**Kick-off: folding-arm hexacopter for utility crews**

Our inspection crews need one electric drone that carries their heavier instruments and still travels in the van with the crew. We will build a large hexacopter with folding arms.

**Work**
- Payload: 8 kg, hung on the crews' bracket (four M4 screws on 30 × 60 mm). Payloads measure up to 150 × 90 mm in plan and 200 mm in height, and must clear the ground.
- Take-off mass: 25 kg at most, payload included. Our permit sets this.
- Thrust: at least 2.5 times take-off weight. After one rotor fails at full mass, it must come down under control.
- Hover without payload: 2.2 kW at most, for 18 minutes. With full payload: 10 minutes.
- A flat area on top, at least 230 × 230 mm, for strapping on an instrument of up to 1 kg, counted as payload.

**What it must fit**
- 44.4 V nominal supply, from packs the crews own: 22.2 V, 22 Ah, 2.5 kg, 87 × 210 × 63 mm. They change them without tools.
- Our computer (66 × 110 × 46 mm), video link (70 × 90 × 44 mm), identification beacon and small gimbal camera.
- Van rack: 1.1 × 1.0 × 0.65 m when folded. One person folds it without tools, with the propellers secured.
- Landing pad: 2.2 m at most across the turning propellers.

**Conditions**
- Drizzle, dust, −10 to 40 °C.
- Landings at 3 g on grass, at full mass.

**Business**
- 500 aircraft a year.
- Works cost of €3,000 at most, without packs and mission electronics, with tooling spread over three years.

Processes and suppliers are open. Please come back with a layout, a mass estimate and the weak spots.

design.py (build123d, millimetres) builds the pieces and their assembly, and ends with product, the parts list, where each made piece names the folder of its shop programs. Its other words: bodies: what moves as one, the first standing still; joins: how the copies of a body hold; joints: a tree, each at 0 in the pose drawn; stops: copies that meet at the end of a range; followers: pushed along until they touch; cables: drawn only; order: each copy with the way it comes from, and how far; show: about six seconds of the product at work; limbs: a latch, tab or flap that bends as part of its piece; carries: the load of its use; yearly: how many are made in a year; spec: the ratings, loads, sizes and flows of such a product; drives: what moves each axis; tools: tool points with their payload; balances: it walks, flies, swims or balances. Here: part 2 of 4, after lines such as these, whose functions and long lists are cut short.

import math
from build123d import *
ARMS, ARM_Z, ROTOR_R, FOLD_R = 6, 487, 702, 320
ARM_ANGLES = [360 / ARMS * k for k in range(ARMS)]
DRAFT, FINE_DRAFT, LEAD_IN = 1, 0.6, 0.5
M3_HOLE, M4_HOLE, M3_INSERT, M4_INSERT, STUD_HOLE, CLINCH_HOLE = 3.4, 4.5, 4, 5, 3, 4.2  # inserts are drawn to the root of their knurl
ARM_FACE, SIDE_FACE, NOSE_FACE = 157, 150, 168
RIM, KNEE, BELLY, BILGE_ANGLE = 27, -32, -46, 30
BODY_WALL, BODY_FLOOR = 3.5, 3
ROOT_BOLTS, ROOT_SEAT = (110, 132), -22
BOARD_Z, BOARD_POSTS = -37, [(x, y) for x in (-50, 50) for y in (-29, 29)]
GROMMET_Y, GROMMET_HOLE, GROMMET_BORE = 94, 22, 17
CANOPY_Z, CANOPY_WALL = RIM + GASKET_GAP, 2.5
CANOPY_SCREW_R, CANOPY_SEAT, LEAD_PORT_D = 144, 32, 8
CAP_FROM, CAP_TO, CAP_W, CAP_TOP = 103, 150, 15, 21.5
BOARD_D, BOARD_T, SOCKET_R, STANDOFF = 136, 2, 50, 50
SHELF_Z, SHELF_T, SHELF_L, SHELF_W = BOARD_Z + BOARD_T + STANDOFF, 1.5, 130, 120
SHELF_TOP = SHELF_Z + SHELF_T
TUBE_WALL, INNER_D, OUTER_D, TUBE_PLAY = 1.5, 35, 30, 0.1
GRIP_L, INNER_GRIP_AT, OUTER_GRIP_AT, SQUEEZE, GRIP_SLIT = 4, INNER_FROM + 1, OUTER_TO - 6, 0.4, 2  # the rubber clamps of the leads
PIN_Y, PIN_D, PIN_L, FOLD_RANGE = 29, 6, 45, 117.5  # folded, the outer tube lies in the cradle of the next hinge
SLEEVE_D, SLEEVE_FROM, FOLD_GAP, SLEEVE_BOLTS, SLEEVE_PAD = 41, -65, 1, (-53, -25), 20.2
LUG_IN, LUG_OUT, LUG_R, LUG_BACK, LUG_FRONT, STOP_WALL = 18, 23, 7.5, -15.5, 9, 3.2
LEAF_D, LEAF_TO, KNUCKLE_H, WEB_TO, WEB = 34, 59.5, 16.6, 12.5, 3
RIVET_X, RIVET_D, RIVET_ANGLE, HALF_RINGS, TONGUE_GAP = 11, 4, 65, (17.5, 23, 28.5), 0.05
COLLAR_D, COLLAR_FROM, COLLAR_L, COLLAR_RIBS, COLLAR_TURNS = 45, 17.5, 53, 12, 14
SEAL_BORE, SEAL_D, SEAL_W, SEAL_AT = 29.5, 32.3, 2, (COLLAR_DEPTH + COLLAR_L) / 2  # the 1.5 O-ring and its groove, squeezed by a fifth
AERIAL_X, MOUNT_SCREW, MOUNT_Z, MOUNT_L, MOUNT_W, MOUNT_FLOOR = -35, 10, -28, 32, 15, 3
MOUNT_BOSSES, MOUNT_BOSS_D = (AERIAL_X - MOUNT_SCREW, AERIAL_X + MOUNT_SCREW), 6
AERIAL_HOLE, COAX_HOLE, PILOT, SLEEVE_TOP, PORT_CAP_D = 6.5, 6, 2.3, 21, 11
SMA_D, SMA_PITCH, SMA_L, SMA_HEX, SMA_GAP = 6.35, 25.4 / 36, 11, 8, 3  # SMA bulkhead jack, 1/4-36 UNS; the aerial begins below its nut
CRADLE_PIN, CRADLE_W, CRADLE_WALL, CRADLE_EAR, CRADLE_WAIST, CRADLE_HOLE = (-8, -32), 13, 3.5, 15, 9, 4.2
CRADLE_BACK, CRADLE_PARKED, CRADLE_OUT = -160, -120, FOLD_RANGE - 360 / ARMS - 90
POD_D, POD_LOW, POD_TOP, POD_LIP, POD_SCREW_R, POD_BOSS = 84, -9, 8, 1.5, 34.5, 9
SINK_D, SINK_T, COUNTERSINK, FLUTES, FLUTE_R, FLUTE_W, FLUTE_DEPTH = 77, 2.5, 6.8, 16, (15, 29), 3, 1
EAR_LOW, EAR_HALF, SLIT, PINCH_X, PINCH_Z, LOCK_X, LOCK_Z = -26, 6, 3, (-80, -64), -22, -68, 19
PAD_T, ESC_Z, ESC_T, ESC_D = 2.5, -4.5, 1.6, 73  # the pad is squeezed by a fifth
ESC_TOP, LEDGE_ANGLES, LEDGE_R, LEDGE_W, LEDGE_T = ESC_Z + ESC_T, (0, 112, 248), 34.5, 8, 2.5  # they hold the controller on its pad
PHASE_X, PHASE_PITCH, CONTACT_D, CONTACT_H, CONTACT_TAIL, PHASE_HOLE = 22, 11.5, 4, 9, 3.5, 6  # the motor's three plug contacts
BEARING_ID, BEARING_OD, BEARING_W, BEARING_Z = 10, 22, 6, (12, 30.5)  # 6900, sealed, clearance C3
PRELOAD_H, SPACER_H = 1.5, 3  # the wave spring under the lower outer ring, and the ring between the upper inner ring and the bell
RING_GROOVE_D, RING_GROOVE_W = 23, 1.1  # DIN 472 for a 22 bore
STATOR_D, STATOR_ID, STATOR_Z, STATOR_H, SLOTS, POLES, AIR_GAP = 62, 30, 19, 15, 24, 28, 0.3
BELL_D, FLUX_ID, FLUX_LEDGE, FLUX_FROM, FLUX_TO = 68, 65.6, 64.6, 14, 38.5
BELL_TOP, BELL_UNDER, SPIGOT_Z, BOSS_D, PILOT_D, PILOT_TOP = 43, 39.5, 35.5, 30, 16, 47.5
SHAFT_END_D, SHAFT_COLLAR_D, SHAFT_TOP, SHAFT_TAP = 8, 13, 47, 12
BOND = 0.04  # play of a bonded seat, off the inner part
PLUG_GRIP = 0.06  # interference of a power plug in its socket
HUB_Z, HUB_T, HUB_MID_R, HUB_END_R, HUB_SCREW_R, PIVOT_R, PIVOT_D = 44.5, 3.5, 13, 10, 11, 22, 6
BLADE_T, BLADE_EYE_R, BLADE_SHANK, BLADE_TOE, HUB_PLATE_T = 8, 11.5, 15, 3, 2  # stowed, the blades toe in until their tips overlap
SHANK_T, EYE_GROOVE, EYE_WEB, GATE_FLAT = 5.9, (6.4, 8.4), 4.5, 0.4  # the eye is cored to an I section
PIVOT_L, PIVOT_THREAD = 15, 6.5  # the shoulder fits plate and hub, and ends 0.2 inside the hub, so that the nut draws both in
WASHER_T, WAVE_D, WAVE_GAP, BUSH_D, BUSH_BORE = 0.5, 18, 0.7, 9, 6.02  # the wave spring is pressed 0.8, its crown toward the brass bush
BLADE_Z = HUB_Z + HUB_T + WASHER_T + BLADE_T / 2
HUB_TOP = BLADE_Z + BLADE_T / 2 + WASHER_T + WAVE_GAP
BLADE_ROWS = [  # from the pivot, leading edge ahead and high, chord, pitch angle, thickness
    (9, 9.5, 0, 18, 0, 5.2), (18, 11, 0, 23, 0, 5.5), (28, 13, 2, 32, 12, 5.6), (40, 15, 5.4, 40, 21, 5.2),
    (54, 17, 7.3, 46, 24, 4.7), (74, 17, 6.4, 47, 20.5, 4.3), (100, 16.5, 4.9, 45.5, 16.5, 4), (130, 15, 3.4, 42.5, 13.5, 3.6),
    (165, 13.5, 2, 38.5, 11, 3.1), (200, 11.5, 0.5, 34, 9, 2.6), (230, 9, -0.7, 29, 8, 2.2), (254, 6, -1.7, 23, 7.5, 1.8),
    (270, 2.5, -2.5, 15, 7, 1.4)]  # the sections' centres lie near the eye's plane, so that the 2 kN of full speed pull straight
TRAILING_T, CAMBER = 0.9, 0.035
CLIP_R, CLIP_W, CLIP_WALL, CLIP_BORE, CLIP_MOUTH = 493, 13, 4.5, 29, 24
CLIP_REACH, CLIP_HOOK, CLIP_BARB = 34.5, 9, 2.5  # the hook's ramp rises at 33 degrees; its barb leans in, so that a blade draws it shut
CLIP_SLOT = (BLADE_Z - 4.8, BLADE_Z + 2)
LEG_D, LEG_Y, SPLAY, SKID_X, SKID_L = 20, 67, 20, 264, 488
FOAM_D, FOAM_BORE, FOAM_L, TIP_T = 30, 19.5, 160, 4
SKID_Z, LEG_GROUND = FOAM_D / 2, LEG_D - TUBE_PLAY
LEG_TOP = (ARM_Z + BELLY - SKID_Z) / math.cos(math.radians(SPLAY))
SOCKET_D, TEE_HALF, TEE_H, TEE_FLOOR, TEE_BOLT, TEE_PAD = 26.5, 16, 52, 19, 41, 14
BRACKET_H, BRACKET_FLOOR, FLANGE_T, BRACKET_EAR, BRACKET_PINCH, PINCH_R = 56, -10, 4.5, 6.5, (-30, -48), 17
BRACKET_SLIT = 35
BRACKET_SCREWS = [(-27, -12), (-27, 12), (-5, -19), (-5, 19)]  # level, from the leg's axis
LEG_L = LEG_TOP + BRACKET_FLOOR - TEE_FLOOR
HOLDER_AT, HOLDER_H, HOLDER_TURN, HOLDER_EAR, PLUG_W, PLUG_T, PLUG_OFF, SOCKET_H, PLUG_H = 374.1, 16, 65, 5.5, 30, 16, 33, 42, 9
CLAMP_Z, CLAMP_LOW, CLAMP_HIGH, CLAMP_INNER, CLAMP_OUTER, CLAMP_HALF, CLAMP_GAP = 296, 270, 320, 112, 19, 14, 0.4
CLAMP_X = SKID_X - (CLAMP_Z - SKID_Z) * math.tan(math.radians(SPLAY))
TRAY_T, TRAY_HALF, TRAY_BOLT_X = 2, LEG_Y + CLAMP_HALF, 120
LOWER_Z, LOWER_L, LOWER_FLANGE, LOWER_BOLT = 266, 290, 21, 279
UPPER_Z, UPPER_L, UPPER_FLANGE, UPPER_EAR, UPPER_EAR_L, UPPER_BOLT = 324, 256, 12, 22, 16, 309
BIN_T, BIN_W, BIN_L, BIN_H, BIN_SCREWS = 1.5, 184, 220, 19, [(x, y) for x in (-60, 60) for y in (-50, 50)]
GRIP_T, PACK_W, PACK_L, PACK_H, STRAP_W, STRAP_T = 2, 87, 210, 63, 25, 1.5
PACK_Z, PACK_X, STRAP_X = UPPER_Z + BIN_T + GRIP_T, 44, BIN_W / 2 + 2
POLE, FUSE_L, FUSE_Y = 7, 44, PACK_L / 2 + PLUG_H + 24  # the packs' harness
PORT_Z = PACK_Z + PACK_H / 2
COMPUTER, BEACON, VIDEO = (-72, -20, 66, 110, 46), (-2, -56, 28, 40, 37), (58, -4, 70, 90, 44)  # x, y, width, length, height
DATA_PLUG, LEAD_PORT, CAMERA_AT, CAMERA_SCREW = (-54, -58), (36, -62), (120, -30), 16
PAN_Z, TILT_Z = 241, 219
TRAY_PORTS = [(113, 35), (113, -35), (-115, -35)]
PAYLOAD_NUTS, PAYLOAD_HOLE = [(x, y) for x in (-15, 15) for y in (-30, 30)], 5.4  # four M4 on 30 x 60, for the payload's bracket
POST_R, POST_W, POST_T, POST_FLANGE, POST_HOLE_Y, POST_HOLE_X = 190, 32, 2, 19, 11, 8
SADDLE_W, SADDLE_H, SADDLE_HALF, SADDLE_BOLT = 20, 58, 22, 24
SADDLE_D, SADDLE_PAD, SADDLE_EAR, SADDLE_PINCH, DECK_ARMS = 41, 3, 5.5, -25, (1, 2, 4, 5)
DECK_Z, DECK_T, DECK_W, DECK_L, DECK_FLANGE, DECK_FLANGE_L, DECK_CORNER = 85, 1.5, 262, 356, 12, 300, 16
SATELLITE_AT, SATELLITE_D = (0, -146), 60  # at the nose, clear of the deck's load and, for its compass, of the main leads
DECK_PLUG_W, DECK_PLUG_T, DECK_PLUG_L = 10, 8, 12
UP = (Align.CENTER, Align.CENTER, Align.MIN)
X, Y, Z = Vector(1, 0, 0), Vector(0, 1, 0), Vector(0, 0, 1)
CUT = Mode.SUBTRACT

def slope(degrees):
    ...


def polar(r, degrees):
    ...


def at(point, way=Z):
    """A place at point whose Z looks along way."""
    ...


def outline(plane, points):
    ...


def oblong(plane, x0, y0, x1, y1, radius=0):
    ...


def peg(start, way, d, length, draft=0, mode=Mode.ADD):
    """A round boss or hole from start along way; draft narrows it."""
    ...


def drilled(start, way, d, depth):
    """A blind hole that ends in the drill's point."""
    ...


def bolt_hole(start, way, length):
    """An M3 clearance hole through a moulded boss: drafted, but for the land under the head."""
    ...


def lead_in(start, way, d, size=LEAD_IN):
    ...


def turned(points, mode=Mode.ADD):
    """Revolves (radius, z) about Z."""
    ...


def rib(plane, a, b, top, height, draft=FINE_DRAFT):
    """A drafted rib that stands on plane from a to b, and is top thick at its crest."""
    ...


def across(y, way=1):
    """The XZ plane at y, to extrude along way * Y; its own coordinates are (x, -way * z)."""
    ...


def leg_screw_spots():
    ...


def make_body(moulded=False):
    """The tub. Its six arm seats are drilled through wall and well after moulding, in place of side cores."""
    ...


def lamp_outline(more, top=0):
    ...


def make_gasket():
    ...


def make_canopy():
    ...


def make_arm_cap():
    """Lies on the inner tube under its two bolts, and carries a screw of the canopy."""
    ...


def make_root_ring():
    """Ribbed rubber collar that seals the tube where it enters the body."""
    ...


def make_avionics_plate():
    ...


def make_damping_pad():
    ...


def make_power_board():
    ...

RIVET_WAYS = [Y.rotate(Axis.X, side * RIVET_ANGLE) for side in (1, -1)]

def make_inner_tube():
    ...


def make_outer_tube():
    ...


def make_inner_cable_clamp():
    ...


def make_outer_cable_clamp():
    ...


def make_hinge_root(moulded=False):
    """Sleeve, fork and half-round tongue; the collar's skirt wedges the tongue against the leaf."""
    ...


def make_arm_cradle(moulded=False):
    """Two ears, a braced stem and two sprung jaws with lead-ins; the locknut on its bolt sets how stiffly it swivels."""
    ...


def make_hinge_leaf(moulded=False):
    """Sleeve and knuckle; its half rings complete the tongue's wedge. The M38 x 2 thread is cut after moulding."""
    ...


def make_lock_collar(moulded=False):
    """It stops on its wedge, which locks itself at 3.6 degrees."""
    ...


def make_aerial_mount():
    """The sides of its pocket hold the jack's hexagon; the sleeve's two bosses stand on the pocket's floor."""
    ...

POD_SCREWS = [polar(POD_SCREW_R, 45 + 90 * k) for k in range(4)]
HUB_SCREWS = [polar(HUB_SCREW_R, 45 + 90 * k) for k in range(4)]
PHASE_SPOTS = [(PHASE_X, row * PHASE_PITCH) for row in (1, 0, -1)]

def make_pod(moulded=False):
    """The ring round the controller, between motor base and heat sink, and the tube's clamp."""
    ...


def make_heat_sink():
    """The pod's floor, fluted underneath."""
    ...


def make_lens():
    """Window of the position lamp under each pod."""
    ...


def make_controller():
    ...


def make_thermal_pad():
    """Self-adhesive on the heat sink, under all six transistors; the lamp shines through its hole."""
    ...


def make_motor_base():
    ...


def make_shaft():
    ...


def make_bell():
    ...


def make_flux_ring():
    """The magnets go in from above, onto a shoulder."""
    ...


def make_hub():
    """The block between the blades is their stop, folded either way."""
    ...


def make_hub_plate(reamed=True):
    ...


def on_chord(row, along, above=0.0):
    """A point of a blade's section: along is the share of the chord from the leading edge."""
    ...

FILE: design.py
def aerofoil(row):
    half = lambda u: (row[5] - TRAILING_T * 0.3) * 1.3 * math.sqrt(u) * (1 - u) + TRAILING_T / 2 * math.sqrt(u) * u ** 0.3
    stations = (1, 0.8, 0.55, 0.3, 0.12, 0.03)
    points = [on_chord(row, u, half(u)) for u in stations] + [on_chord(row, 0)] + [on_chord(row, u, -half(u)) for u in stations[::-1]]
    return Face(Wire([Edge.make_spline(points, parameters=[0, 2, 4.5, 7, 8.8, 9.8, 10.5, 11.2, 12.2, 14, 16.5, 19, 21]), Edge.make_line(points[-1], points[0])]))


def make_blade_ccw():
    """The eye is moulded round its bush."""
    heel, crown, half, (inner, outer) = BLADE_SHANK - 2.5, GATE_FLAT - BLADE_EYE_R, BLADE_T / 2, EYE_GROOVE
    flank = [(BLADE_SHANK + 4, 4), (heel, BLADE_EYE_R / math.cos(math.radians(BLADE_TOE)) - heel * slope(BLADE_TOE)), polar(BLADE_EYE_R, 90 - BLADE_TOE)]
    face = [(2 * BLADE_SHANK, SHANK_T / 2), (BLADE_EYE_R + 0.5, SHANK_T / 2), (BLADE_EYE_R - 1, half), (outer, half), (outer - 0.2, EYE_WEB / 2),
            (inner + 0.2, EYE_WEB / 2), (inner, half), (BUSH_D / 2, half)]
    with BuildPart() as blade:
        with BuildSketch():
            with BuildLine():
                shank = Polyline(*[(x, -y) for x, y in flank[::-1]], *flank)
                ThreePointArc(shank @ 1, (-BLADE_EYE_R, 0), shank @ 0)
            make_face()
        extrude(amount=half + 1, both=True, taper=DRAFT)
        turned(face + [(r, -z) for r, z in face[::-1]], Mode.INTERSECT)
        extrude(oblong(Plane.XY, crown - 2, -BLADE_EYE_R, crown, BLADE_EYE_R), BLADE_T, both=True, taper=-DRAFT, mode=CUT)
        loft([aerofoil(row) for row in BLADE_ROWS])
    return blade.part


def make_blade_bush():
    return ring(BUSH_BORE, BUSH_D, BLADE_T)


def make_blade_cw():
    with BuildPart() as blade:
        add(make_blade_ccw())
        mirror(about=Plane.XZ, mode=Mode.REPLACE)
    return blade.part


def make_blade_clip():
    """Pushed sideways onto the tube and the folded blades, until the hook springs up behind them. Before flight a thumb presses the hook down, and it is pulled off."""
    r, (low, high), hook, barb = OUTER_D / 2, CLIP_SLOT, CLIP_REACH + CLIP_HOOK, CLIP_REACH - CLIP_BARB
    back, tip = -CLIP_REACH - CLIP_WALL, barb - 1.2
    with BuildPart() as clip:
        with BuildSketch(Plane.YZ):
            Circle(r + CLIP_WALL - 0.5)
            Polygon((-r - CLIP_WALL + 1, 0), (-r + 5, 0), (-r + 3, low - 1), (-r - CLIP_WALL + 1, low - 1), align=None)
            with Locations(((back + tip) / 2, (low + high) / 2)):
                RectangleRounded(tip - back, high - low + 2 * CLIP_WALL, 2)
            Circle(CLIP_BORE / 2, mode=CUT)
            Polygon((0, -CLIP_MOUTH / 2), (9.5, -CLIP_MOUTH / 2), (r + 5, -r - 4), (r + 5, r + 4), (9.5, CLIP_MOUTH / 2), (0, CLIP_MOUTH / 2), align=None, mode=CUT)
            with Locations((0, (low + high) / 2)):
                Rectangle(2 * CLIP_REACH, high - low, mode=CUT)
            Polygon((0, low - CLIP_WALL), (CLIP_REACH + 1, low - CLIP_WALL), (hook, low - 1.5), (hook, low), (barb + 1.5, high - 0.2), (barb, high - 0.2),
                    (CLIP_REACH, low), (0, low), align=None)
        extrude(amount=CLIP_W / 2, both=True)
    return clip.part


# ---------------------------------------------------------------- landing gear

LEVEL = Rot(0, SPLAY, 0)  # the level frame, seen from a leg's


def make_leg():
    with BuildPart() as leg:
        peg((0, 0, TEE_FLOOR), Z, LEG_GROUND, LEG_L)
        peg((0, 0, TEE_FLOOR), Z, LEG_D - 2 * TUBE_WALL, LEG_L, mode=CUT)
        peg((LEG_D, 0, TEE_BOLT), -X, 4.1, 2 * LEG_D, mode=CUT)
    return leg.part


def make_skid():
    with BuildPart() as skid:
        peg((0, -SKID_L / 2, 0), Y, LEG_GROUND, SKID_L)
        peg((0, -SKID_L / 2, 0), Y, LEG_D - 2 * TUBE_WALL, SKID_L, mode=CUT)
        for y in (-LEG_Y, LEG_Y):
            peg((LEG_D, y, 0), -X, 4.1, 2 * LEG_D, mode=CUT)
    return skid.part


def make_skid_sleeve():
    with BuildPart() as sleeve:
        Cylinder(FOAM_D / 2, FOAM_L, align=UP)
        Cylinder(FOAM_BORE / 2, FOAM_L, align=UP, mode=CUT)
    return sleeve.part


def make_skid_cap():
    r, plug = FOAM_D / 2 - 0.5, LEG_D / 2 - TUBE_WALL + 0.2
    with BuildPart() as cap:
        turned([(0, TIP_T), (r - 2, TIP_T), (r, TIP_T - 2), (r, 0), (plug, 0), (plug, -10), (plug - 1, -12), (plug - 3, -12), (plug - 3.3, 0), (0, 0)])
    return cap.part


def make_skid_tee(moulded=False):
    r = SOCKET_D / 2
    with BuildPart() as tee:
        peg((0, -TEE_HALF, 0), Y, SOCKET_D + 0.5, 2 * TEE_HALF)
        turned([(0, 0), (r, 0), (r, TEE_H - 1), (r - 0.8, TEE_H), (0, TEE_H)])
        for z in (0, TEE_BOLT):
            for side in (-1, 1):
                peg((side * (r - 3), 0, z), X * side, 11.5, TEE_PAD - r + 3, 12)
        for side in (-1, 1):
            peg((0, side * TEE_HALF, 0), -Y * side, LEG_D - 0.8, TEE_HALF, FINE_DRAFT, CUT)
        peg((0, 0, TEE_H), -Z, LEG_D - 0.8, TEE_H - TEE_FLOOR - 0.5, FINE_DRAFT, CUT)
        peg((0, 0, TEE_FLOOR + 1), -Z, 16, TEE_FLOOR, FINE_DRAFT, CUT)
        if not moulded:
            peg((0, -TEE_HALF, 0), Y, LEG_D, 2 * TEE_HALF, mode=CUT)
            drilled((0, 0, TEE_H), -Z, LEG_D, TEE_H - TEE_FLOOR)
            for mouth, way in (((0, 0, TEE_H), -Z), ((0, -TEE_HALF, 0), Y), ((0, TEE_HALF, 0), -Y)):
                lead_in(mouth, way, LEG_D)
            for z in (0, TEE_BOLT):
                peg((TEE_PAD, 0, z), -X, 4.1, 2 * TEE_PAD, mode=CUT)
    return tee.part


def make_leg_bracket(moulded=False):
    """Slit socket on a slanted flange; its origin is where the leg's axis meets the belly."""
    r, down = SOCKET_D / 2, Plane((0, 0, 16), x_dir=X, z_dir=-Z)
    level = Plane(LEVEL)
    with BuildPart() as bracket:
        with BuildSketch(down):
            Polygon((-33, -18), (-7, -25.5), (3, -25.5), (17, -10), (17, 10), (3, 25.5), (-7, 25.5), (-33, 18), align=None)
        extrude(amount=40, taper=DRAFT)
        extrude(oblong(level, -60, -40, 60, 40), -FLANGE_T, mode=Mode.INTERSECT)
        peg((0, 0, 16), -Z, SOCKET_D + 1.5, BRACKET_H + 16, FINE_DRAFT)
        ear = BRACKET_EAR + (16 - sum(BRACKET_PINCH) / 2) * slope(FINE_DRAFT)
        extrude(oblong(Plane((0, 0, 16), x_dir=X, z_dir=-Z), 8, -ear, PINCH_R + 5, ear, 2), BRACKET_H + 15, taper=FINE_DRAFT)
        with BuildPart():
            rib(down, (-34, 0), (-8, 0), 2.4, BRACKET_H)
            extrude(outline(Plane.XZ, [(-31, 16), (-31, 6), (-20, -8), (-12, -36), (-8, -36), (-8, 16)]), 5, both=True, mode=Mode.INTERSECT)
        extrude(oblong(level, -60, -40, 60, 40), 40, mode=CUT)
        peg((0, 0, -BRACKET_H), Z, LEG_D - 0.3, BRACKET_H + BRACKET_FLOOR - 0.5, 0.8, CUT)
        peg((0, 0, BRACKET_FLOOR - 1), Z, 18, 24, DRAFT, CUT)
        extrude(oblong(Plane.XY.offset(-BRACKET_H), 0, -2.2, PINCH_R + 8, 2.2), BRACKET_SLIT, taper=0.8, mode=CUT)
        extrude(oblong(Plane.XY.offset(BRACKET_SLIT + 3 - BRACKET_H), 12.8, -3.3, PINCH_R + 2, 3.3, 1), 20, taper=-DRAFT, mode=CUT)
        if not moulded:
            drilled((0, 0, -BRACKET_H), Z, LEG_D, BRACKET_H + BRACKET_FLOOR)
            lead_in((0, 0, -BRACKET_H), Z, LEG_D)
            for x, y in BRACKET_SCREWS:
                peg(level.from_local_coords((x, y, 1)), -level.z_dir, M4_HOLE, FLANGE_T + 2, mode=CUT)
            for z in BRACKET_PINCH:
                peg((PINCH_R, -10, z), Y, M3_HOLE, 20, mode=CUT)
    return bracket.part


def make_plug_holder():
    """Pinches the rear right leg and holds the main plug's socket."""
    r = LEG_D / 2
    with BuildPart() as holder:
        with BuildSketch():
            Circle(r + 3)
            with Locations((PLUG_OFF, 0)):
                RectangleRounded(PLUG_T + 6, PLUG_W + 6, 4)
            with Locations((PLUG_OFF / 2, 0)):
                Rectangle(PLUG_OFF, 16)
            with Locations((-r - 5, 0)):
                RectangleRounded(12, 2 * HOLDER_EAR, 1.5)
            Circle(r, mode=CUT)
            with Locations((-r - 5, 0)):
                Rectangle(16, 2, mode=CUT)
            with Locations((PLUG_OFF, 0)):
                RectangleRounded(PLUG_T + 0.4, PLUG_W + 0.4, 2, mode=CUT)
        extrude(amount=HOLDER_H)
        peg((-r - 6.5, -6, HOLDER_H / 2), Y, M3_HOLE, 12, mode=CUT)
    return holder.part


# ---------------------------------------------------------------- trays

def clamp_outline(inset):
    """(x, z) from the point of the leg's axis at CLAMP_Z."""
    edge = lambda z: (CLAMP_OUTER - inset) / math.cos(math.radians(SPLAY)) - z * slope(SPLAY)
    low, high, inner = CLAMP_LOW - CLAMP_Z + inset, CLAMP_HIGH - CLAMP_Z - inset, CLAMP_INNER - CLAMP_X + inset
    return [(inner, low), (edge(low), low), (edge(high), high), (inner, high)]


CLAMP_PINCH = [((CLAMP_OUTER - 4.5) / math.cos(math.radians(SPLAY)) - z * slope(SPLAY), z) for z in (-16, 14)]
CLAMP_CARRY = [(TRAY_BOLT_X - CLAMP_X, z - CLAMP_Z) for z in (LOWER_BOLT, UPPER_BOLT)]


def make_tray_clamp_a():
    """Half of a split block, cored out from the face that meets the other half."""
    face, deep = across(CLAMP_GAP), CLAMP_HALF - CLAMP_GAP
    flat = lambda points: [(x, -z) for x, z in points]
    with BuildPart() as clamp:
        extrude(outline(face, flat(clamp_outline(0))), deep, taper=DRAFT)
        with BuildPart(mode=CUT) as room:
            extrude(outline(face, flat(clamp_outline(2.6))), deep - 2.6, taper=DRAFT)
            with BuildPart(mode=CUT):
                back = across(CLAMP_HALF, -1)
                for x, z in CLAMP_PINCH + CLAMP_CARRY:
                    peg((x, CLAMP_HALF, z), -Y, 8, CLAMP_HALF, DRAFT)
                for (xa, za), (xb, zb) in zip(CLAMP_PINCH, CLAMP_CARRY):
                    rib(back, (xa + 4, za), (xb - 8, zb), 2, CLAMP_HALF, DRAFT)
        way = Vector(-math.sin(math.radians(SPLAY)), 0, math.cos(math.radians(SPLAY)))
        peg(way * -40, way, LEG_GROUND, 80, mode=CUT)
        for x, z in CLAMP_PINCH + CLAMP_CARRY:
            bolt_hole((x, 0, z), Y, CLAMP_HALF)
    return clamp.part


def make_tray_clamp_b():
    with BuildPart() as clamp:
        add(make_tray_clamp_a())
        mirror(about=Plane.XZ, mode=Mode.REPLACE)
    return clamp.part


def channel(plane, half, height, t):
    """Section of a U of sheet, 2 x half wide outside, with its floor on the plane's X axis and bends of radius t inside."""
    with BuildSketch(plane) as section:
        with Locations((0, height)):
            RectangleRounded(2 * half, 2 * height, 2 * t)
            RectangleRounded(2 * (half - t), 2 * (height - t), t, mode=CUT)
        with Locations((0, 0)):
            Rectangle(2 * half + 2, height, align=(Align.CENTER, Align.MIN), mode=Mode.INTERSECT)
    return section.sketch


CAMERA_SCREWS = [(CAMERA_AT[0] + x, CAMERA_AT[1] + y) for x in (-CAMERA_SCREW, CAMERA_SCREW) for y in (-CAMERA_SCREW, CAMERA_SCREW)]
UNIT_SCREWS = [(x + dx * (w / 2 - 8), y + dy * (length / 2 - 8)) for x, y, w, length, _ in (COMPUTER, VIDEO) for dx, dy in ((-1, -1), (1, 1))]
LOWER_HOLES = [(*p, M3_HOLE) for p in CAMERA_SCREWS + UNIT_SCREWS] + [(*DATA_PLUG, 14), (*LEAD_PORT, LEAD_PORT_D), (*CAMERA_AT, 10), (-72, 55, 28)]  # x, y, d
LOWER_HOLES += [(*p, PAYLOAD_HOLE) for p in PAYLOAD_NUTS]
UPPER_SLOTS = [(side * (STRAP_X + STRAP_T / 2), 0, 4, STRAP_W + 4) for side in (-1, 1)] + [(x, 0, 30, 110) for x in (-24, 24)]  # x, y, width, length
DECK_SLOTS = [(x, y, 5, 40) for x in (-80, -40, 40, 80) for y in (-110, -30, 50)]  # for straps over a payload


def make_lower_tray():
    with BuildPart() as tray:
        extrude(channel(Plane.YZ, TRAY_HALF + TRAY_T, LOWER_FLANGE, TRAY_T), LOWER_L / 2, both=True)
        fillet(tray.edges().filter_by(Axis.Y).group_by(Axis.Z)[-1], 4)
        for x, y, d in LOWER_HOLES:
            peg((x, y, 0), Z, d, TRAY_T, mode=CUT)
        for x in (-TRAY_BOLT_X, TRAY_BOLT_X):
            peg((x, -TRAY_HALF - 5, LOWER_BOLT - LOWER_Z), Y, M3_HOLE + 0.2, 2 * TRAY_HALF + 10, mode=CUT)
    return tray.part


def make_upper_tray():
    """Drawn as it is bent, flanges up; it is fitted the other way round."""
    with BuildPart() as tray:
        extrude(channel(Plane.YZ, TRAY_HALF + TRAY_T, UPPER_EAR, TRAY_T), UPPER_L / 2, both=True)
        fillet(tray.edges().filter_by(Axis.Y).group_by(Axis.Z)[-1], 4)
        extrude(oblong(Plane.XZ, UPPER_EAR_L - UPPER_L / 2, UPPER_FLANGE, UPPER_L / 2 - UPPER_EAR_L, UPPER_EAR + 10, 4), TRAY_HALF + 5, both=True, mode=CUT)
        with BuildSketch():
            for x, y, width, length in UPPER_SLOTS:
                with Locations((x, y)):
                    SlotOverall(length, width, rotation=90)
            with Locations(*BIN_SCREWS):
                Circle(M3_HOLE / 2)
            with Locations(*[(x, -y) for x, y in TRAY_PORTS]):
                Circle(LEAD_PORT_D / 2)
        extrude(amount=TRAY_T, mode=CUT)
        for x in (-TRAY_BOLT_X, TRAY_BOLT_X):
            peg((x, -TRAY_HALF - 5, UPPER_Z - UPPER_BOLT), Y, M3_HOLE + 0.2, 2 * TRAY_HALF + 10, mode=CUT)
    return tray.part


BIN_NOTCH = 2 * BIN_T + 1  # each wall stops this far short of the corner


def make_pack_tray():
    with BuildPart() as tray:
        extrude(channel(Plane.XZ, BIN_W / 2, BIN_H, BIN_T), BIN_L / 2 - BIN_NOTCH, both=True)
        extrude(channel(Plane.YZ, BIN_L / 2, BIN_H, BIN_T), BIN_W / 2 - BIN_NOTCH, both=True)
        with Locations(*BIN_SCREWS):
            Cylinder(STUD_HOLE / 2, BIN_T, align=UP, mode=CUT)
    return tray.part


def make_grip_pad():
    with BuildPart() as pad:
        with BuildSketch():
            RectangleRounded(BIN_W - 12, BIN_L - 14, 5)
        extrude(amount=GRIP_T)
    return pad.part


# ---------------------------------------------------------------- deck

POST_PLACES = [Rot(0, 0, ARM_ANGLES[k]) * Pos(POST_R, 0, 0) * Rot(0, 0, turn) for k, turn in zip(DECK_ARMS, (180, 0, 180, 0))]
POST_HOLES = [(x, SADDLE_HALF + POST_T - POST_HOLE_Y) for x in (-POST_HOLE_X, POST_HOLE_X)]
DECK_SCREWS = [tuple((place * Pos(x, y, 0)).position)[:2] for place in POST_PLACES for x, y in POST_HOLES]


def make_post_clamp(moulded=False):
    """Slit collar with a pad for the post. It has a bolt of its own, and stays set when the deck comes off."""
    r, pad = SADDLE_D / 2, SADDLE_HALF - SADDLE_PAD
    with BuildPart() as clamp:
        with BuildSketch(Plane.YZ) as section:
            Circle(r)
            with Locations((pad + SADDLE_PAD / 2, 0)):
                RectangleRounded(SADDLE_PAD, SADDLE_H, 1)
            with Locations((-r - 3, 0)):
                RectangleRounded(12, 2 * SADDLE_EAR, 1.5)
            fillet([v for v in section.vertices() if abs(math.hypot(v.X, v.Y) - r) < 0.01 and abs(v.Y) > 1], 0.5)
            Circle(INNER_D / 2 - 0.2, mode=CUT)
            with Locations((-r - 3, 0)):
                Rectangle(16, SLIT, mode=CUT)
        extrude(amount=SADDLE_W / 2, both=True, taper=DRAFT)
        if not moulded:
            peg((-SADDLE_W, 0, 0), X, INNER_D, 2 * SADDLE_W, mode=CUT)
            lead_in((SADDLE_W / 2, 0, 0), -X, INNER_D)
            lead_in((-SADDLE_W / 2, 0, 0), X, INNER_D)
            peg((0, SADDLE_PINCH, SADDLE_EAR), -Z, M3_HOLE, 2 * SADDLE_EAR, mode=CUT)
            for z in (-SADDLE_BOLT, SADDLE_BOLT):
                peg((0, SADDLE_HALF, z), -Y, M3_HOLE, SADDLE_PAD + 1, mode=CUT)
    return clamp.part


def make_post():
    back, low = SADDLE_HALF + POST_T, -SADDLE_H / 2
    with BuildPart() as post:
        with BuildSketch(Plane.YZ) as section:
            Polygon((SADDLE_HALF, low), (back, low), (back, DECK_Z), (back - POST_FLANGE, DECK_Z), (back - POST_FLANGE, DECK_Z - POST_T), (SADDLE_HALF, DECK_Z - POST_T),
                    align=None)
            corner = lambda y, z: section.vertices().sort_by_distance((y, z, 0))[0]
            fillet(corner(back, DECK_Z), 2 * POST_T)
            fillet(corner(SADDLE_HALF, DECK_Z - POST_T), POST_T)
        extrude(amount=POST_W / 2, both=True)
        fillet(post.edges().filter_by(Axis.Y).group_by(Axis.Z)[0], 5)
        fillet(post.edges().filter_by(Axis.Z).group_by(Axis.Y)[0], 3)
        for z in (-SADDLE_BOLT, SADDLE_BOLT):
            peg((0, SADDLE_HALF, z), Y, M3_HOLE, POST_T, mode=CUT)
        for x, y in POST_HOLES:
            peg((x, y, DECK_Z), -Z, CLINCH_HOLE, POST_T, mode=CUT)
    return post.part


def deck_outline():
    x, y, neck = DECK_W / 2 - 2 * DECK_T - 1, DECK_L / 2, DECK_FLANGE_L / 2
    quarter = [(x, neck), (x, y - DECK_CORNER / 2), (x - DECK_CORNER, y)]
    half = quarter + [(-a, b) for a, b in quarter[::-1]]
    return half + [(-a, -b) for a, b in half]


def make_deck():
    """Drawn as it is bent, flanges up; it is fitted the other way round."""
    with BuildPart() as deck:
        extrude(channel(Plane.XZ, DECK_W / 2, DECK_FLANGE, DECK_T), DECK_FLANGE_L / 2, both=True)
        fillet(deck.edges().filter_by(Axis.X).group_by(Axis.Z)[-1], 4)
        extrude(outline(Plane.XY, deck_outline()), DECK_T)
        with BuildSketch():
            for x, y, width, length in DECK_SLOTS:
                with Locations((x, y)):
                    SlotOverall(length, width, rotation=90)
            with Locations(*DECK_SCREWS):
                Circle(M3_HOLE / 2 + 0.1)
        extrude(amount=DECK_T, mode=CUT)
    return deck.part


# ---------------------------------------------------------------- bought units

def make_stator():
    """Laminated core."""
    yoke, shoe = STATOR_ID / 2 + 5, STATOR_D / 2 - 1.2
    with BuildPart() as stator:
        with BuildSketch(Plane.XY.offset(STATOR_Z)):
            Circle(STATOR_D / 2)
            Circle(shoe, mode=CUT)
            with PolarLocations(STATOR_D / 2, SLOTS, 180 / SLOTS):
                Rectangle(4, 1.6, mode=CUT)
            with PolarLocations((yoke + shoe) / 2, SLOTS):
                Rectangle(shoe - yoke + 1, 2.6)
            Circle(yoke)
            Circle(STATOR_ID / 2, mode=CUT)
        extrude(amount=STATOR_H)
    return stator.part


def make_winding():
    """Twenty-four coils and the ring of their joints."""
    inner, outer, low = STATOR_ID / 2 + 5.4, STATOR_D / 2 - 1.7, STATOR_Z - 3
    with BuildPart() as coil:
        extrude(outline(Plane.XY.offset(low), [(inner, -2.4), (outer, -3.4), (outer, 3.4), (inner, 2.4)]), STATOR_H + 6)
        extrude(oblong(Plane.XY.offset(STATOR_Z), inner - 1, -1.3, outer + 1, 1.3), STATOR_H, mode=CUT)
    with BuildPart() as winding:
        with PolarLocations(0, SLOTS):
            add(coil.part)
        turned([(inner + 1, low - 1), (outer - 2, low - 1), (outer - 2, low + 0.5), (inner + 1, low + 0.5)])
    return winding.part


def make_magnet_ring():
    with BuildPart() as ring:
        with BuildSketch(Plane.XY.offset(STATOR_Z)):
            Circle((FLUX_ID - BOND) / 2)
            Circle(STATOR_D / 2 + AIR_GAP, mode=CUT)
            with PolarLocations(STATOR_D / 2 + AIR_GAP, POLES):
                Rectangle(2, 1, mode=CUT)
        extrude(amount=STATOR_H)
    return ring.part


def make_retaining_ring():
    with BuildPart() as ring:
        with BuildSketch():
            Circle(RING_GROOVE_D / 2)
            with Locations((0.4, 0)):
                Circle(9.2, mode=CUT)
            with Locations((10, 0)):
                Rectangle(6, 5, mode=CUT)
        extrude(amount=1)
    return ring.part


PACK_PORT = Pos(0, PACK_L / 2, PACK_H / 2) * Rot(90, 0, 0)  # its socket, at the rear


def make_pack():
    with BuildPart() as pack:
        extrude(oblong(Plane.XZ, -PACK_W / 2 + 0.5, 0.5, PACK_W / 2 - 0.5, PACK_H - 0.5, 3), PACK_L / 2 - 4, both=True)
        extrude(oblong(Plane.XZ, -PACK_W / 2 + 7, 5, PACK_W / 2 - 7, PACK_H - 5, 14), PACK_L / 2, both=True)
        keyed(PLUG_W - 4 - PLUG_GRIP, PLUG_T - 4 - PLUG_GRIP, 0, 14, CUT, Plane(PACK_PORT))
    return pack.part


def make_pack_jacket():
    with BuildPart() as jacket:
        extrude(oblong(Plane.XZ, -PACK_W / 2, 0, PACK_W / 2, PACK_H, 3.5), PACK_L / 2 - 4, both=True)
        extrude(oblong(Plane.XZ, -PACK_W / 2 + 0.5, 0.5, PACK_W / 2 - 0.5, PACK_H - 0.5, 3), PACK_L / 2, both=True, mode=CUT)
    return jacket.part


def make_pack_strap():
    def loop(out):
        side = [(STRAP_X + out, UPPER_Z - TRAY_T - out), (STRAP_X + out, UPPER_Z + BIN_H + 2), (PACK_X + PACK_W / 2 + out, PACK_Z + PACK_H - 2 + out / 2),
                (PACK_X + PACK_W / 2 - 2 + out / 2, PACK_Z + PACK_H + out)]
        return outline(Plane.XZ, side + [(-x, z) for x, z in side[::-1]])
    with BuildPart() as strap:
        extrude(loop(STRAP_T), STRAP_W / 2, both=True)
        extrude(loop(0), STRAP_W / 2, both=True, mode=CUT)
    return strap.part


def boxed(width, length, height, radius=3, holes=()):
    """A cased unit that stands on z = 0, with tapped M3 holes underneath."""
    with BuildPart() as unit:
        extrude(oblong(Plane.XY, -width / 2, -length / 2, width / 2, length / 2, radius), height)
        chamfer(unit.edges().group_by(Axis.Z)[-1], 1)
        for x, y in holes:
            peg((x, y, 0), Z, 3, 7, mode=CUT)
    return unit.part


def feet(unit):
    return [(side * (unit[2] / 2 - 8), side * (unit[3] / 2 - 8)) for side in (-1, 1)]


def make_computer():
    with BuildPart() as unit:
        add(boxed(*COMPUTER[2:], holes=feet(COMPUTER)))
        with Locations(*[(x, 0, COMPUTER[4]) for x in range(-24, 25, 8)]):
            Box(4, COMPUTER[3] - 16, 8, mode=CUT)
        peg((DATA_PLUG[0] - COMPUTER[0], DATA_PLUG[1] - COMPUTER[1], 0), Z, 12, 7, mode=CUT)
    return unit.part


def make_flight_controller():
    with BuildPart() as unit:
        add(boxed(84, 44, 15))
        extrude(oblong(Plane.XY.offset(15), -19, -19, 19, 19, 3), 14)
        with Locations(*[(x, y, 15) for x in (-34, -25, 25, 34) for y in (-10, 10)]):
            Box(4.5, 14, 8, mode=CUT)
    return unit.part


def make_satellite_aerial():
    r = SATELLITE_D / 2
    with BuildPart() as unit:
        turned([(0, 0), (r, 0), (r, 8), (r - 4, 13), (r - 14, 15), (0, 15)])
    return unit.part


def make_deck_socket():
    with BuildPart() as socket:
        extrude(oblong(Plane.XY, -DECK_PLUG_T / 2, -DECK_PLUG_W / 2, DECK_PLUG_T / 2, DECK_PLUG_W / 2, 1), -DECK_PLUG_L)
        keyed(DECK_PLUG_W - 2 - PLUG_GRIP, DECK_PLUG_T - 2 - PLUG_GRIP, -7, 0, CUT)
    return socket.part


def make_deck_plug():
    with BuildPart() as plug:
        extrude(oblong(Plane.XY, -DECK_PLUG_T / 2, -DECK_PLUG_W / 2, DECK_PLUG_T / 2, DECK_PLUG_W / 2, 1), DECK_PLUG_L)
        keyed(DECK_PLUG_W - 2, DECK_PLUG_T - 2, -7, 0)
    return plug.part


def make_status_lamp():
    flat = lambda points: [(x, -z) for x, z in points]
    with BuildPart() as lamp:
        extrude(outline(across(-NOSE_FACE - 3), flat(lamp_outline(2.5))), 2.9)
        extrude(outline(across(-NOSE_FACE - 1), flat(lamp_outline(0))), BODY_WALL + 3)
        extrude(outline(across(-NOSE_FACE + BODY_WALL + 0.5), flat(lamp_outline(2.5))), 9)
    return lamp.part


def make_aerial_jack():
    """The end of a coaxial pigtail: thread, hexagon and crimped ferrule."""
    with BuildPart() as jack:
        peg((0, 0, 0), -Z, SMA_D, SMA_L)
        hexagon(SMA_HEX, 0, 2)
        peg((0, 0, 2), Z, 3.5, 8)
    return jack.part


def aerial(radius, profile):
    """A whip under its SMA plug; profile is (radius, z) down from the mount's face."""
    depth = MOUNT_FLOOR - SMA_L
    with BuildPart() as whip:
        turned([(0, depth), (SMA_D / 2, depth), (SMA_D / 2, -SMA_GAP), (radius, -SMA_GAP), *profile, (0, profile[-1][1])])
    return whip.part


def make_link_aerial():
    return aerial(5.5, [(5.5, -58), (8.5, -64), (8.5, -155), (7, -159), (3, -161)])


def make_radio_aerial():
    return aerial(6, [(6, -115), (3.5, -160), (3, -196), (2, -197)])


def make_stub_aerial():
    return aerial(4.5, [(4.5, -36), (3.5, -44), (1.5, -46)])


def make_elbow_aerial():
    with BuildPart() as whip:
        add(aerial(4.5, [(4.5, -37), (3.5, -38)]))
        peg((0, 0, -33), X, 8, 52, 2)
    return whip.part


def make_camera_base():
    low = PAN_Z - LOWER_Z
    with BuildPart() as base:
        extrude(oblong(Plane.XY.offset(-9), -21, -21, 21, 21, 5), 9)
        peg((0, 0, -9), -Z, 24, -low - 9.3)
        peg((0, 0, low + 0.3), Z, 8.1, 6, mode=CUT)
        for x in (-CAMERA_SCREW, CAMERA_SCREW):
            for y in (-CAMERA_SCREW, CAMERA_SCREW):
                peg((x, y, 0), -Z, 3, 7, mode=CUT)
    return base.part


def make_camera_yoke():
    drop = TILT_Z - PAN_Z
    with BuildPart() as yoke:
        peg((0, 0, 0), -Z, 22, 4)
        peg((0, 0, 0), Z, 8, 6.2)
        extrude(outline(Plane.XZ, [(0, 0), (-13, 0), (-26, -10), (-26, drop), (-20, drop), (-20, -11), (-11, -4), (0, -4)]), 6, both=True)
        peg((-27, 0, drop), X, 20, 10.7)
        peg((-17, 0, drop), X, 6, 7)
    return yoke.part


def make_camera():
    with BuildPart() as camera:
        extrude(oblong(Plane.YZ.offset(-16), -13, -12, 13, 12, 7), 38)
        peg((4, -12, 0), -Y, 18, 5, 8)
        peg((-16, 0, 0), X, 6.1, 6.2, mode=CUT)
    return camera.part


def keyed(width, thick, z0, z1, mode=Mode.ADD, plane=Plane.XY):
    """The outline of a power plug: two corners are cut off, so that it goes in one way only."""
    a, b = thick / 2, width / 2
    extrude(outline(plane.offset(z0), [(-a, -b), (a, -b), (a, b - 2.5), (a - 2.5, b), (-a + 2.5, b), (-a, b - 2.5)]), z1 - z0, mode=mode)


def make_arm_socket():
    with BuildPart() as socket:
        keyed(15.6, 8.2, 0, 8)
        keyed(13.4, 6, 8, 15)
    return socket.part


def make_arm_plug():
    with BuildPart() as plug:
        keyed(15.6, 8.2, 8, 24)
        keyed(13.4 - PLUG_GRIP, 6 - PLUG_GRIP, 8, 15, CUT)
    return plug.part

def make_main_socket():
    with BuildPart() as socket:
        extrude(oblong(Plane.XY, -PLUG_T / 2, -PLUG_W / 2, PLUG_T / 2, PLUG_W / 2, 2), SOCKET_H)
        extrude(oblong(Plane.XY.offset(HOLDER_H), -PLUG_T / 2 - 1.5, -PLUG_W / 2 - 1.5, PLUG_T / 2 + 1.5, PLUG_W / 2 + 1.5, 2), 4)
        keyed(PLUG_W - 4 - PLUG_GRIP, PLUG_T - 4 - PLUG_GRIP, 0, 14, CUT)
    return socket.part


def make_main_plug():
    with BuildPart() as plug:
        extrude(oblong(Plane.XY, -PLUG_T / 2, -PLUG_W / 2, PLUG_T / 2, PLUG_W / 2, 2), -PLUG_H)
        keyed(PLUG_W - 4, PLUG_T - 4, 0, 14)
    return plug.part


def make_data_plug():
    with BuildPart() as plug:
        turned([(0, 7), (6, 7), (6, -TRAY_T), (7.5, -TRAY_T), (7.5, -9), (6.5, -10), (6.5, -19), (3, -24), (0, -24)])
    return plug.part


def grommet(hole, wall, bore):
    """Its groove spans z = 0 to wall."""
    r, lip = hole / 2, min(1, bore / 5)
    with BuildPart() as ring:
        turned([(bore / 2, -2), (r + 1.5, -2), (r + 2.5, 0), (r, 0), (r, wall), (r + lip, wall), (r, wall + 2), (bore / 2, wall + 2)])
    return ring.part


def make_phase_pin():
    """Sprung pin under an insulator, which is bonded into the motor base and seals it."""
    pin, shell, tip, top = CONTACT_D / 2, PHASE_HOLE / 2 - 0.05, ESC_TOP + 1.5, STATOR_Z - 4
    with BuildPart() as contact:
        turned([(0, tip), (pin - 0.8, tip), (pin, tip + 1), (pin, POD_TOP - 1), (shell - 0.4, POD_TOP - 1), (shell, POD_TOP - 0.6), (shell, top), (0, top)])
    return contact.part


def make_phase_socket():
    bore, r, tail = (CONTACT_D - PLUG_GRIP) / 2, CONTACT_D / 2 + 0.7, CONTACT_TAIL / 2
    with BuildPart() as socket:
        turned([(0, -ESC_T), (tail, -ESC_T), (tail, 0), (r, 0), (r, CONTACT_H), (bore + 0.3, CONTACT_H), (bore, CONTACT_H - 0.3), (bore, 1), (0, 1)])
    return socket.part


def make_port_cap():
    with BuildPart() as cap:
        turned([(0, -3), ((COAX_HOLE + SQUEEZE) / 2, -3), ((COAX_HOLE + SQUEEZE) / 2, 0), (PORT_CAP_D / 2, 0), (PORT_CAP_D / 2 - 0.7, 1.5), (0, 1.5)])
    return cap.part


# ---------------------------------------------------------------- standard parts

def ring(bore, outside, height):
    with BuildPart() as part:
        Cylinder(outside / 2, height, align=UP)
        Cylinder(bore / 2, height, align=UP, mode=CUT)
    return part.part


def bearing_ring(inner):
    """The row of balls is drawn as a rib of the outer ring, which runs in the inner one's groove."""
    land, groove, wall = 6.9, 6.5, (BEARING_ID if inner else BEARING_OD) / 2
    low, high = BEARING_W / 2 - 1, BEARING_W / 2 + 1
    with BuildPart() as part:
        turned([(wall, 0), (land, 0), (land, low), (groove, low), (groove, high), (land, high), (land, BEARING_W), (wall, BEARING_W)])
    return part.part


def hexagon(across_flats, z0, z1, mode=Mode.ADD):
    with BuildSketch(Plane.XY.offset(z0)) as sketch:
        RegularPolygon(across_flats / 2, 6, major_radius=False)
    extrude(sketch.sketch, z1 - z0, mode=mode)


def cap_screw(d, length):
    head, key = {3: (5.5, 2.5), 4: (7, 3), 5: (8.5, 4)}[d]
    with BuildPart() as screw:
        turned([(0, -length), (d / 2, -length), (d / 2, 0), (head / 2, 0), (head / 2, d), (0, d)])
        hexagon(key, 0.45 * d, d, CUT)
    return screw.part


def button_screw(d, length):
    head, high, key = {3: (5.7, 1.65, 2), 4: (7.6, 2.2, 2.5), 5: (9.5, 2.75, 3)}[d]
    with BuildPart() as screw:
        turned([(0, -length), (d / 2, -length), (d / 2, 0), (head / 2, 0), (head / 2, 0.2 * high), (0.27 * head, high), (0, high)])
        hexagon(key, 0.35 * high, high, CUT)
    return screw.part


def countersunk_screw(d, length):
    with BuildPart() as screw:
        turned([(0, -length), (d / 2, -length), (d / 2, -0.62 * d), (1.12 * d, 0), (0, 0)])
        hexagon(2 * d / 3, -0.4 * d, 0, CUT)
    return screw.part


def tapping_screw(d, length):
    with BuildPart() as screw:
        turned([(0, -length), (0.3, -length), (d / 2, 0.8 * d - length), (d / 2, 0), (0.95 * d, 0), (0.95 * d, 0.45 * d), (0.6 * d, 0.83 * d), (0, 0.83 * d)])
    return screw.part


def shoulder_screw(d, length, thread, thread_l, head, high):
    with BuildPart() as screw:
        turned([(0, -length - thread_l), (thread / 2, -length - thread_l), (thread / 2, -length), (d / 2 - 0.32, -length), (d / 2 - 0.02, -length + 0.3), (d / 2 - 0.02, 0),
                (head / 2, 0), (head / 2, high), (0, high)])
        hexagon(d / 2, 0.35 * high, high, CUT)
    return screw.part


def nut(d, across_flats, height, collar=0):
    with BuildPart() as part:
        hexagon(across_flats, 0, height)
        if collar:
            peg((0, 0, height), Z, 0.94 * across_flats, collar)
        Cylinder(d / 2, height + collar, align=UP, mode=CUT)
    return part.part


def insert(d, length):
    with BuildPart() as part:
        turned([(d / 2, -length), (d / 2 + 0.5, -length), (d / 2 + 0.5, 0), (d / 2, 0)])
    return part.part


def o_ring(bore, cord):
    with BuildPart() as part:
        Torus((bore + cord) / 2, cord / 2)
    return part.part


def make_leaf_rivet():
    """Dome-headed blind rivet, as set through leaf and tube."""
    r, bulb = RIVET_D / 2, 0.7 * RIVET_D
    grip = LEAF_D / 2 - math.sqrt((OUTER_D / 2 - TUBE_WALL) ** 2 - bulb ** 2)
    with BuildPart() as part:
        turned([(0, -grip - 2.5), (r - 0.5, -grip - 2.5), (bulb, -grip - 1.2), (bulb, -grip), (r, -grip), (r, 0), (2 * r, 0), (2 * r, 0.3), (r, 1.2), (0, 1.2)])
    return part.part


def clinched(d, hole, outside):
    with BuildPart() as part:
        turned([(d / 2, -0.9), (hole / 2, -0.9), (hole / 2, 0), (outside / 2, 0), (outside / 2, d / 2), (d / 2, d / 2)])
    return part.part


def make_stud():
    with BuildPart() as part:
        turned([(0, 0), (1.5, 0), (1.5, 9.6), (1.15, 10), (0, 10)])
    return part.part


def make_standoff():
    with BuildPart() as part:
        hexagon(5.5, 0, STANDOFF)
        peg((0, 0, 0), -Z, 3, 7)
        peg((0, 0, STANDOFF), -Z, 3, 8, mode=CUT)
    return part.part


# ---------------------------------------------------------------- places

BODY = Pos(0, 0, ARM_Z)
ARM = [BODY * Rot(0, 0, a) for a in ARM_ANGLES]
FOLD = [arm * Pos(FOLD_R, 0, 0) for arm in ARM]
POD = [arm * Pos(ROTOR_R, 0, 0) for arm in ARM]
PIVOT = [pod * Pos(0, side * PIVOT_R, 0) for pod in POD for side in (1, -1)]
BLADE = [place * Pos(0, 0, BLADE_Z) * Rot(0, 0, 180 + BLADE_TOE * (-1) ** k) for k, place in enumerate(PIVOT)]
CRADLE = [fold * Pos(CRADLE_PIN) * Rot(0, 0, CRADLE_PARKED) for fold in FOLD]
AERIAL_ARMS = (0, 3, 4, 5)
MOUNT = [FOLD[k] * Pos(AERIAL_X, 0, 0) for k in AERIAL_ARMS]
PORTS = [(k, SLEEVE_TOP) for k in range(ARMS)] + [(k, -SLEEVE_D / 2) for k in range(ARMS) if k not in AERIAL_ARMS]  # arm and height of each unused port
SIDE = [Rot(0, 0, a) for a in (0, 180)]
SKID = [side * Pos(SKID_X, 0, SKID_Z) * Rot(0, -SPLAY, 0) for side in SIDE]
LEG = [skid * Pos(0, y, 0) for skid in SKID for y in (-LEG_Y, LEG_Y)]
BRACKET = [leg * Pos(0, 0, LEG_TOP) for leg in LEG]
CLAMP = [(side * Pos(CLAMP_X, way * LEG_Y, CLAMP_Z), way) for side in SIDE for way in (-1, 1)]  # way: toward the tray's flange
POST = [BODY * place for place in POST_PLACES]
HOLDER = LEG[1] * Pos(0, 0, HOLDER_AT) * Rot(0, 0, HOLDER_TURN)
LOWER, LOWER_TOP = Pos(0, 0, LOWER_Z), LOWER_Z + TRAY_T
SHELF, DECK_TOP = BODY * Pos(0, 0, SHELF_TOP), ARM_Z + DECK_Z + DECK_T
CONTROL_AT, RECEIVER_AT, RADIO_AT = (0, 0), (-30, -50), (28, -50)
AUX_PLUG = at((161, 100, 347), Vector(-0.9, 0, 0.4)) * Pos(0, 0, -24)
FERRITE = Pos(-24, -62, 227) * Rot(0, 90, 0)
FUSE = Plane((0, FUSE_Y, PORT_Z), x_dir=Y, z_dir=(PACK_X, 0, -POLE)).location  # in the link from the left pack's plus to the right pack's minus
DECK_PLUG = POST[2] * Pos((DECK_PLUG_W - POST_W) / 2, SADDLE_HALF + POST_T + DECK_PLUG_T / 2, 42) * Rot(0, 0, 90)
BLADE_LOW = HUB_Z + HUB_T
EAR_FACES = [(BRACKET_EAR - (sum(BRACKET_PINCH) / 2 - z) * slope(FINE_DRAFT), z) for z in BRACKET_PINCH]
LUG_FACE = LUG_OUT - PIN_Y * slope(FINE_DRAFT) + 0.04

if __name__ == "__main__":
    m3_locknut, m4_locknut, m5_locknut = nut(3, 5.5, 2.4, 1.6), nut(4, 7, 3.2, 1.8), nut(5, 8, 4.7, 1.5)
    clinch_nut, m3_insert, m4_insert, m3x6, m3x8, stud = clinched(3, CLINCH_HOLE, 6.3), insert(3, 5), insert(4, 8), button_screw(3, 6), button_screw(3, 8), make_stud()
    inner_grip, outer_grip, port_cap, coax_bush = make_inner_cable_clamp(), make_outer_cable_clamp(), make_port_cap(), ring(3.5, COAX_HOLE + SQUEEZE, 4.5)
    main_grommet, lead_grommet, sealing_washer = grommet(GROMMET_HOLE, BODY_FLOOR, GROMMET_BORE), grommet(LEAD_PORT_D, TRAY_T, 5), ring(3.2, 7, 0.5)
    standoff, arm_socket, arm_plug, arm_cap, root_ring = make_standoff(), make_arm_socket(), make_arm_plug(), make_arm_cap(), make_root_ring()
    inner_tube, outer_tube, hinge_root, hinge_leaf, lock_collar = make_inner_tube(), make_outer_tube(), make_hinge_root(), make_hinge_leaf(), make_lock_collar()
    root_bolt, sleeve_bolt, hinge_pin, hinge_washer = cap_screw(4, 50), cap_screw(3, 45), shoulder_screw(PIN_D, PIN_L, 5, 9.5, 10, 4.5), ring(6.4, 12, 1.6)
    leaf_rivet, collar_seal, mount, pan_screw = make_leaf_rivet(), o_ring(SEAL_BORE, 1.5), make_aerial_mount(), tapping_screw(2.9, 9.5)
    cradle, cradle_bolt, aerial_jack, aerial_nut = make_arm_cradle(), button_screw(4, 45), make_aerial_jack(), nut(SMA_D, SMA_HEX, 2)
    phase_pin, phase_socket, bearing_spring, bell_spacer = make_phase_pin(), make_phase_socket(), ring(18, 21.6, PRELOAD_H), ring(10.1, SHAFT_COLLAR_D, SPACER_H)
    pod, lens, thermal_pad, controller, motor_base = make_pod(), make_lens(), make_thermal_pad(), make_controller(), make_motor_base()
    heat_sink, pinch_bolt, short_bolt, hub_screw = make_heat_sink(), cap_screw(3, 18), cap_screw(3, 16), button_screw(3, 20)
    pod_screw, inner_ring, outer_ring, retaining_ring = countersunk_screw(3, 22), bearing_ring(True), bearing_ring(False), make_retaining_ring()
    stator, winding, magnet_ring, flux_ring, bell, shaft = make_stator(), make_winding(), make_magnet_ring(), make_flux_ring(), make_bell(), make_shaft()
    bell_washer, bell_screw, hub, hub_plate = ring(5.3, 10, 1), cap_screw(5, 12), make_hub(), make_hub_plate()
    blade_cw, blade_ccw, blade_clip, blade_bush = make_blade_cw(), make_blade_ccw(), make_blade_clip(), make_blade_bush()
    blade_washer, blade_spring, blade_bolt = ring(6.2, 2 * HUB_END_R, WASHER_T), ring(6.4, WAVE_D, WAVE_GAP), shoulder_screw(PIVOT_D, PIVOT_L, 4, PIVOT_THREAD, 10, 2)
    leg, skid, sleeve, skid_cap, tee, bracket = make_leg(), make_skid(), make_skid_sleeve(), make_skid_cap(), make_skid_tee(), make_leg_bracket()
    tee_bolt, bracket_screw, clamp_bolt, tray_bolt, post_bolt = button_screw(4, 35), cap_screw(4, 12), button_screw(3, 35), cap_screw(3, 35), cap_screw(3, 10)
    clamp_a, clamp_b, post, post_clamp, pack, jacket = make_tray_clamp_a(), make_tray_clamp_b(), make_post(), make_post_clamp(), make_pack(), make_pack_jacket()
    main_plug, payload_nut = make_main_plug(), clinched(4, PAYLOAD_HOLE, 7.9)
    assembly = Compound(children=[
        BODY * make_body(),  # Body-1
        *[BODY * at((x, y, BELLY), -Z) * m4_insert for x, y in leg_screw_spots()],  # Leg insert
        *[BODY * Pos(x, y, BOARD_Z) * m3_insert for x, y in BOARD_POSTS],  # Board insert
        *[BODY * Pos(0, y, BELLY) * main_grommet for y in (GROMMET_Y, -GROMMET_Y)],  # Main grommet
        BODY * make_status_lamp(),  # Status lamp-1
        BODY * Pos(0, 0, BOARD_Z) * make_power_board(),  # Power board-1
        *[arm * Pos(SOCKET_R, 0, BOARD_Z + BOARD_T) * arm_socket for arm in ARM],  # Arm socket
        *[arm * Pos(SOCKET_R, 0, BOARD_Z + BOARD_T) * arm_plug for arm in ARM],  # Arm plug
        *[BODY * Pos(x, y, BOARD_Z + BOARD_T) * standoff for x, y in BOARD_POSTS],  # Standoff
        BODY * Pos(0, 0, SHELF_Z) * make_avionics_plate(),  # Avionics plate-1
        *[SHELF * Pos(x, y, 0) * m3x6 for x, y in BOARD_POSTS],  # Plate screw
        SHELF * Pos(CONTROL_AT) * make_damping_pad(),  # Damping pad-1
        SHELF * Pos(*CONTROL_AT, 3) * make_flight_controller(),  # Flight controller-1
        SHELF * Pos(RECEIVER_AT) * boxed(36, 17, 9, 2),  # Receiver-1
        SHELF * Pos(RADIO_AT) * boxed(44, 17, 24, 2),  # Telemetry radio-1
        BODY * Pos(0, 0, RIM) * make_gasket(),  # Gasket-1
        BODY * Pos(0, 0, CANOPY_Z) * make_canopy(),  # Canopy-1
        *[arm * Pos(CANOPY_SCREW_R, 0, CANOPY_SEAT + 2) * sealing_washer for arm in ARM],  # Canopy washer
        *[arm * Pos(CANOPY_SCREW_R, 0, CANOPY_SEAT + 2.5) * m3x8 for arm in ARM],  # Canopy screw
        *[arm * arm_cap for arm in ARM],  # Arm cap
        *[arm * Pos(CANOPY_SCREW_R, 0, CANOPY_SEAT) * m3_insert for arm in ARM],  # Cap insert
        *[arm * at((r, 0, ROOT_SEAT), -Z) * root_bolt for arm in ARM for r in ROOT_BOLTS],  # Root bolt
        *[arm * Pos(r, 0, CAP_TOP) * m4_locknut for arm in ARM for r in ROOT_BOLTS],  # Root nut
        *[arm * inner_tube for arm in ARM],  # Inner tube
        *[arm * Plane.YZ.offset(INNER_GRIP_AT).location * inner_grip for arm in ARM],  # Inner cable clamp
        *[arm * at((ARM_FACE - 0.5, 0, 0), X) * root_ring for arm in ARM],  # Root ring
        *[fold * hinge_root for fold in FOLD],  # Hinge root
        *[fold * at((x, SLEEVE_PAD, 0), Y) * sleeve_bolt for fold in FOLD for x in SLEEVE_BOLTS],  # Sleeve bolt
        *[fold * at((x, -SLEEVE_PAD, 0), -Y) * m3_locknut for fold in FOLD for x in SLEEVE_BOLTS],  # Sleeve nut
        *[fold * Pos(x, 0, SLEEVE_TOP) * m3x6 for fold in FOLD for x in MOUNT_BOSSES],  # Sleeve screw
        *[FOLD[k] * at((AERIAL_X, 0, z), Z * z) * port_cap for k, z in PORTS],  # Port cap
        *[place * cradle for place in CRADLE],  # Arm cradle
        *[place * Pos(0, 0, CRADLE_EAR + CRADLE_WALL) * cradle_bolt for place in CRADLE],  # Cradle bolt
        *[place * at((0, 0, -CRADLE_EAR - CRADLE_WALL), -Z) * m4_locknut for place in CRADLE],  # Cradle nut
        *[fold * Pos(0, PIN_Y, LUG_FACE) * hinge_pin for fold in FOLD],  # Hinge pin
        *[fold * at((0, PIN_Y, -LUG_FACE), -Z) * m5_locknut for fold in FOLD],  # Hinge nut
        *[fold * at((0, PIN_Y, side * KNUCKLE_H), Z * side) * hinge_washer for fold in FOLD for side in (1, -1)],  # Hinge washer
        *[fold * hinge_leaf for fold in FOLD],  # Hinge leaf
        *[fold * at(X * RIVET_X + way * LEAF_D / 2, way) * leaf_rivet for fold in FOLD for way in RIVET_WAYS],  # Leaf rivet
        *[fold * at((COLLAR_FROM + SEAL_AT, 0, 0), X) * collar_seal for fold in FOLD],  # Collar seal
        *[fold * at((COLLAR_FROM, 0, 0), X) * lock_collar for fold in FOLD],  # Lock collar
        *[arm * outer_tube for arm in ARM],  # Outer tube
        *[arm * Plane.YZ.offset(OUTER_GRIP_AT).location * outer_grip for arm in ARM],  # Outer cable clamp
        *[place * pod for place in POD],  # Pod
        *[place * at((x, -EAR_HALF, PINCH_Z), -Y) * pinch_bolt for place in POD for x in PINCH_X],  # Pinch bolt
        *[place * at((x, EAR_HALF, PINCH_Z), Y) * m3_locknut for place in POD for x in PINCH_X],  # Pinch nut
        *[place * Pos(LOCK_X, 0, LOCK_Z) * pan_screw for place in POD],  # Locating screw
        *[place * heat_sink for place in POD],  # Heat sink
        *[place * Pos(0, 0, POD_LOW) * lens for place in POD],  # Lens
        *[place * Pos(0, 0, POD_LOW + SINK_T) * thermal_pad for place in POD],  # Thermal pad
        *[place * Pos(0, 0, ESC_Z) * controller for place in POD],  # Controller
        *[place * motor_base for place in POD],  # Motor base
        *[place * Pos(x, y, ESC_TOP) * phase_socket for place in POD for x, y in PHASE_SPOTS],  # Phase socket
        *[place * Pos(x, y, 0) * phase_pin for place in POD for x, y in PHASE_SPOTS],  # Phase pin
        *[place * at((x, y, POD_LOW), -Z) * pod_screw for place in POD for x, y in POD_SCREWS],  # Pod screw
        *[place * Pos(0, 0, z) * outer_ring for place in POD for z in BEARING_Z],  # Bearing outer
        *[place * Pos(0, 0, z) * inner_ring for place in POD for z in BEARING_Z],  # Bearing inner
        *[place * Pos(0, 0, BEARING_Z[0] - PRELOAD_H) * bearing_spring for place in POD],  # Bearing spring
        *[place * Pos(0, 0, BEARING_Z[0] - PRELOAD_H - 1) * retaining_ring for place in POD],  # Retaining ring
        *[place * stator for place in POD],  # Stator
        *[place * winding for place in POD],  # Winding
        *[place * shaft for place in POD],  # Shaft
        *[place * Pos(0, 0, BELL_UNDER - SPACER_H) * bell_spacer for place in POD],  # Bell spacer
        *[place * bell for place in POD],  # Bell
        *[place * flux_ring for place in POD],  # Flux ring
        *[place * magnet_ring for place in POD],  # Magnet ring
        *[place * Pos(0, 0, PILOT_TOP) * bell_washer for place in POD],  # Bell washer
        *[place * Pos(0, 0, PILOT_TOP + 1) * bell_screw for place in POD],  # Bell screw
        *[place * hub for place in POD],  # Hub
        *[place * Pos(0, 0, HUB_TOP) * hub_plate for place in POD],  # Hub plate
        *[place * Pos(x, y, HUB_TOP + HUB_PLATE_T) * hub_screw for place in POD for x, y in HUB_SCREWS],  # Hub screw
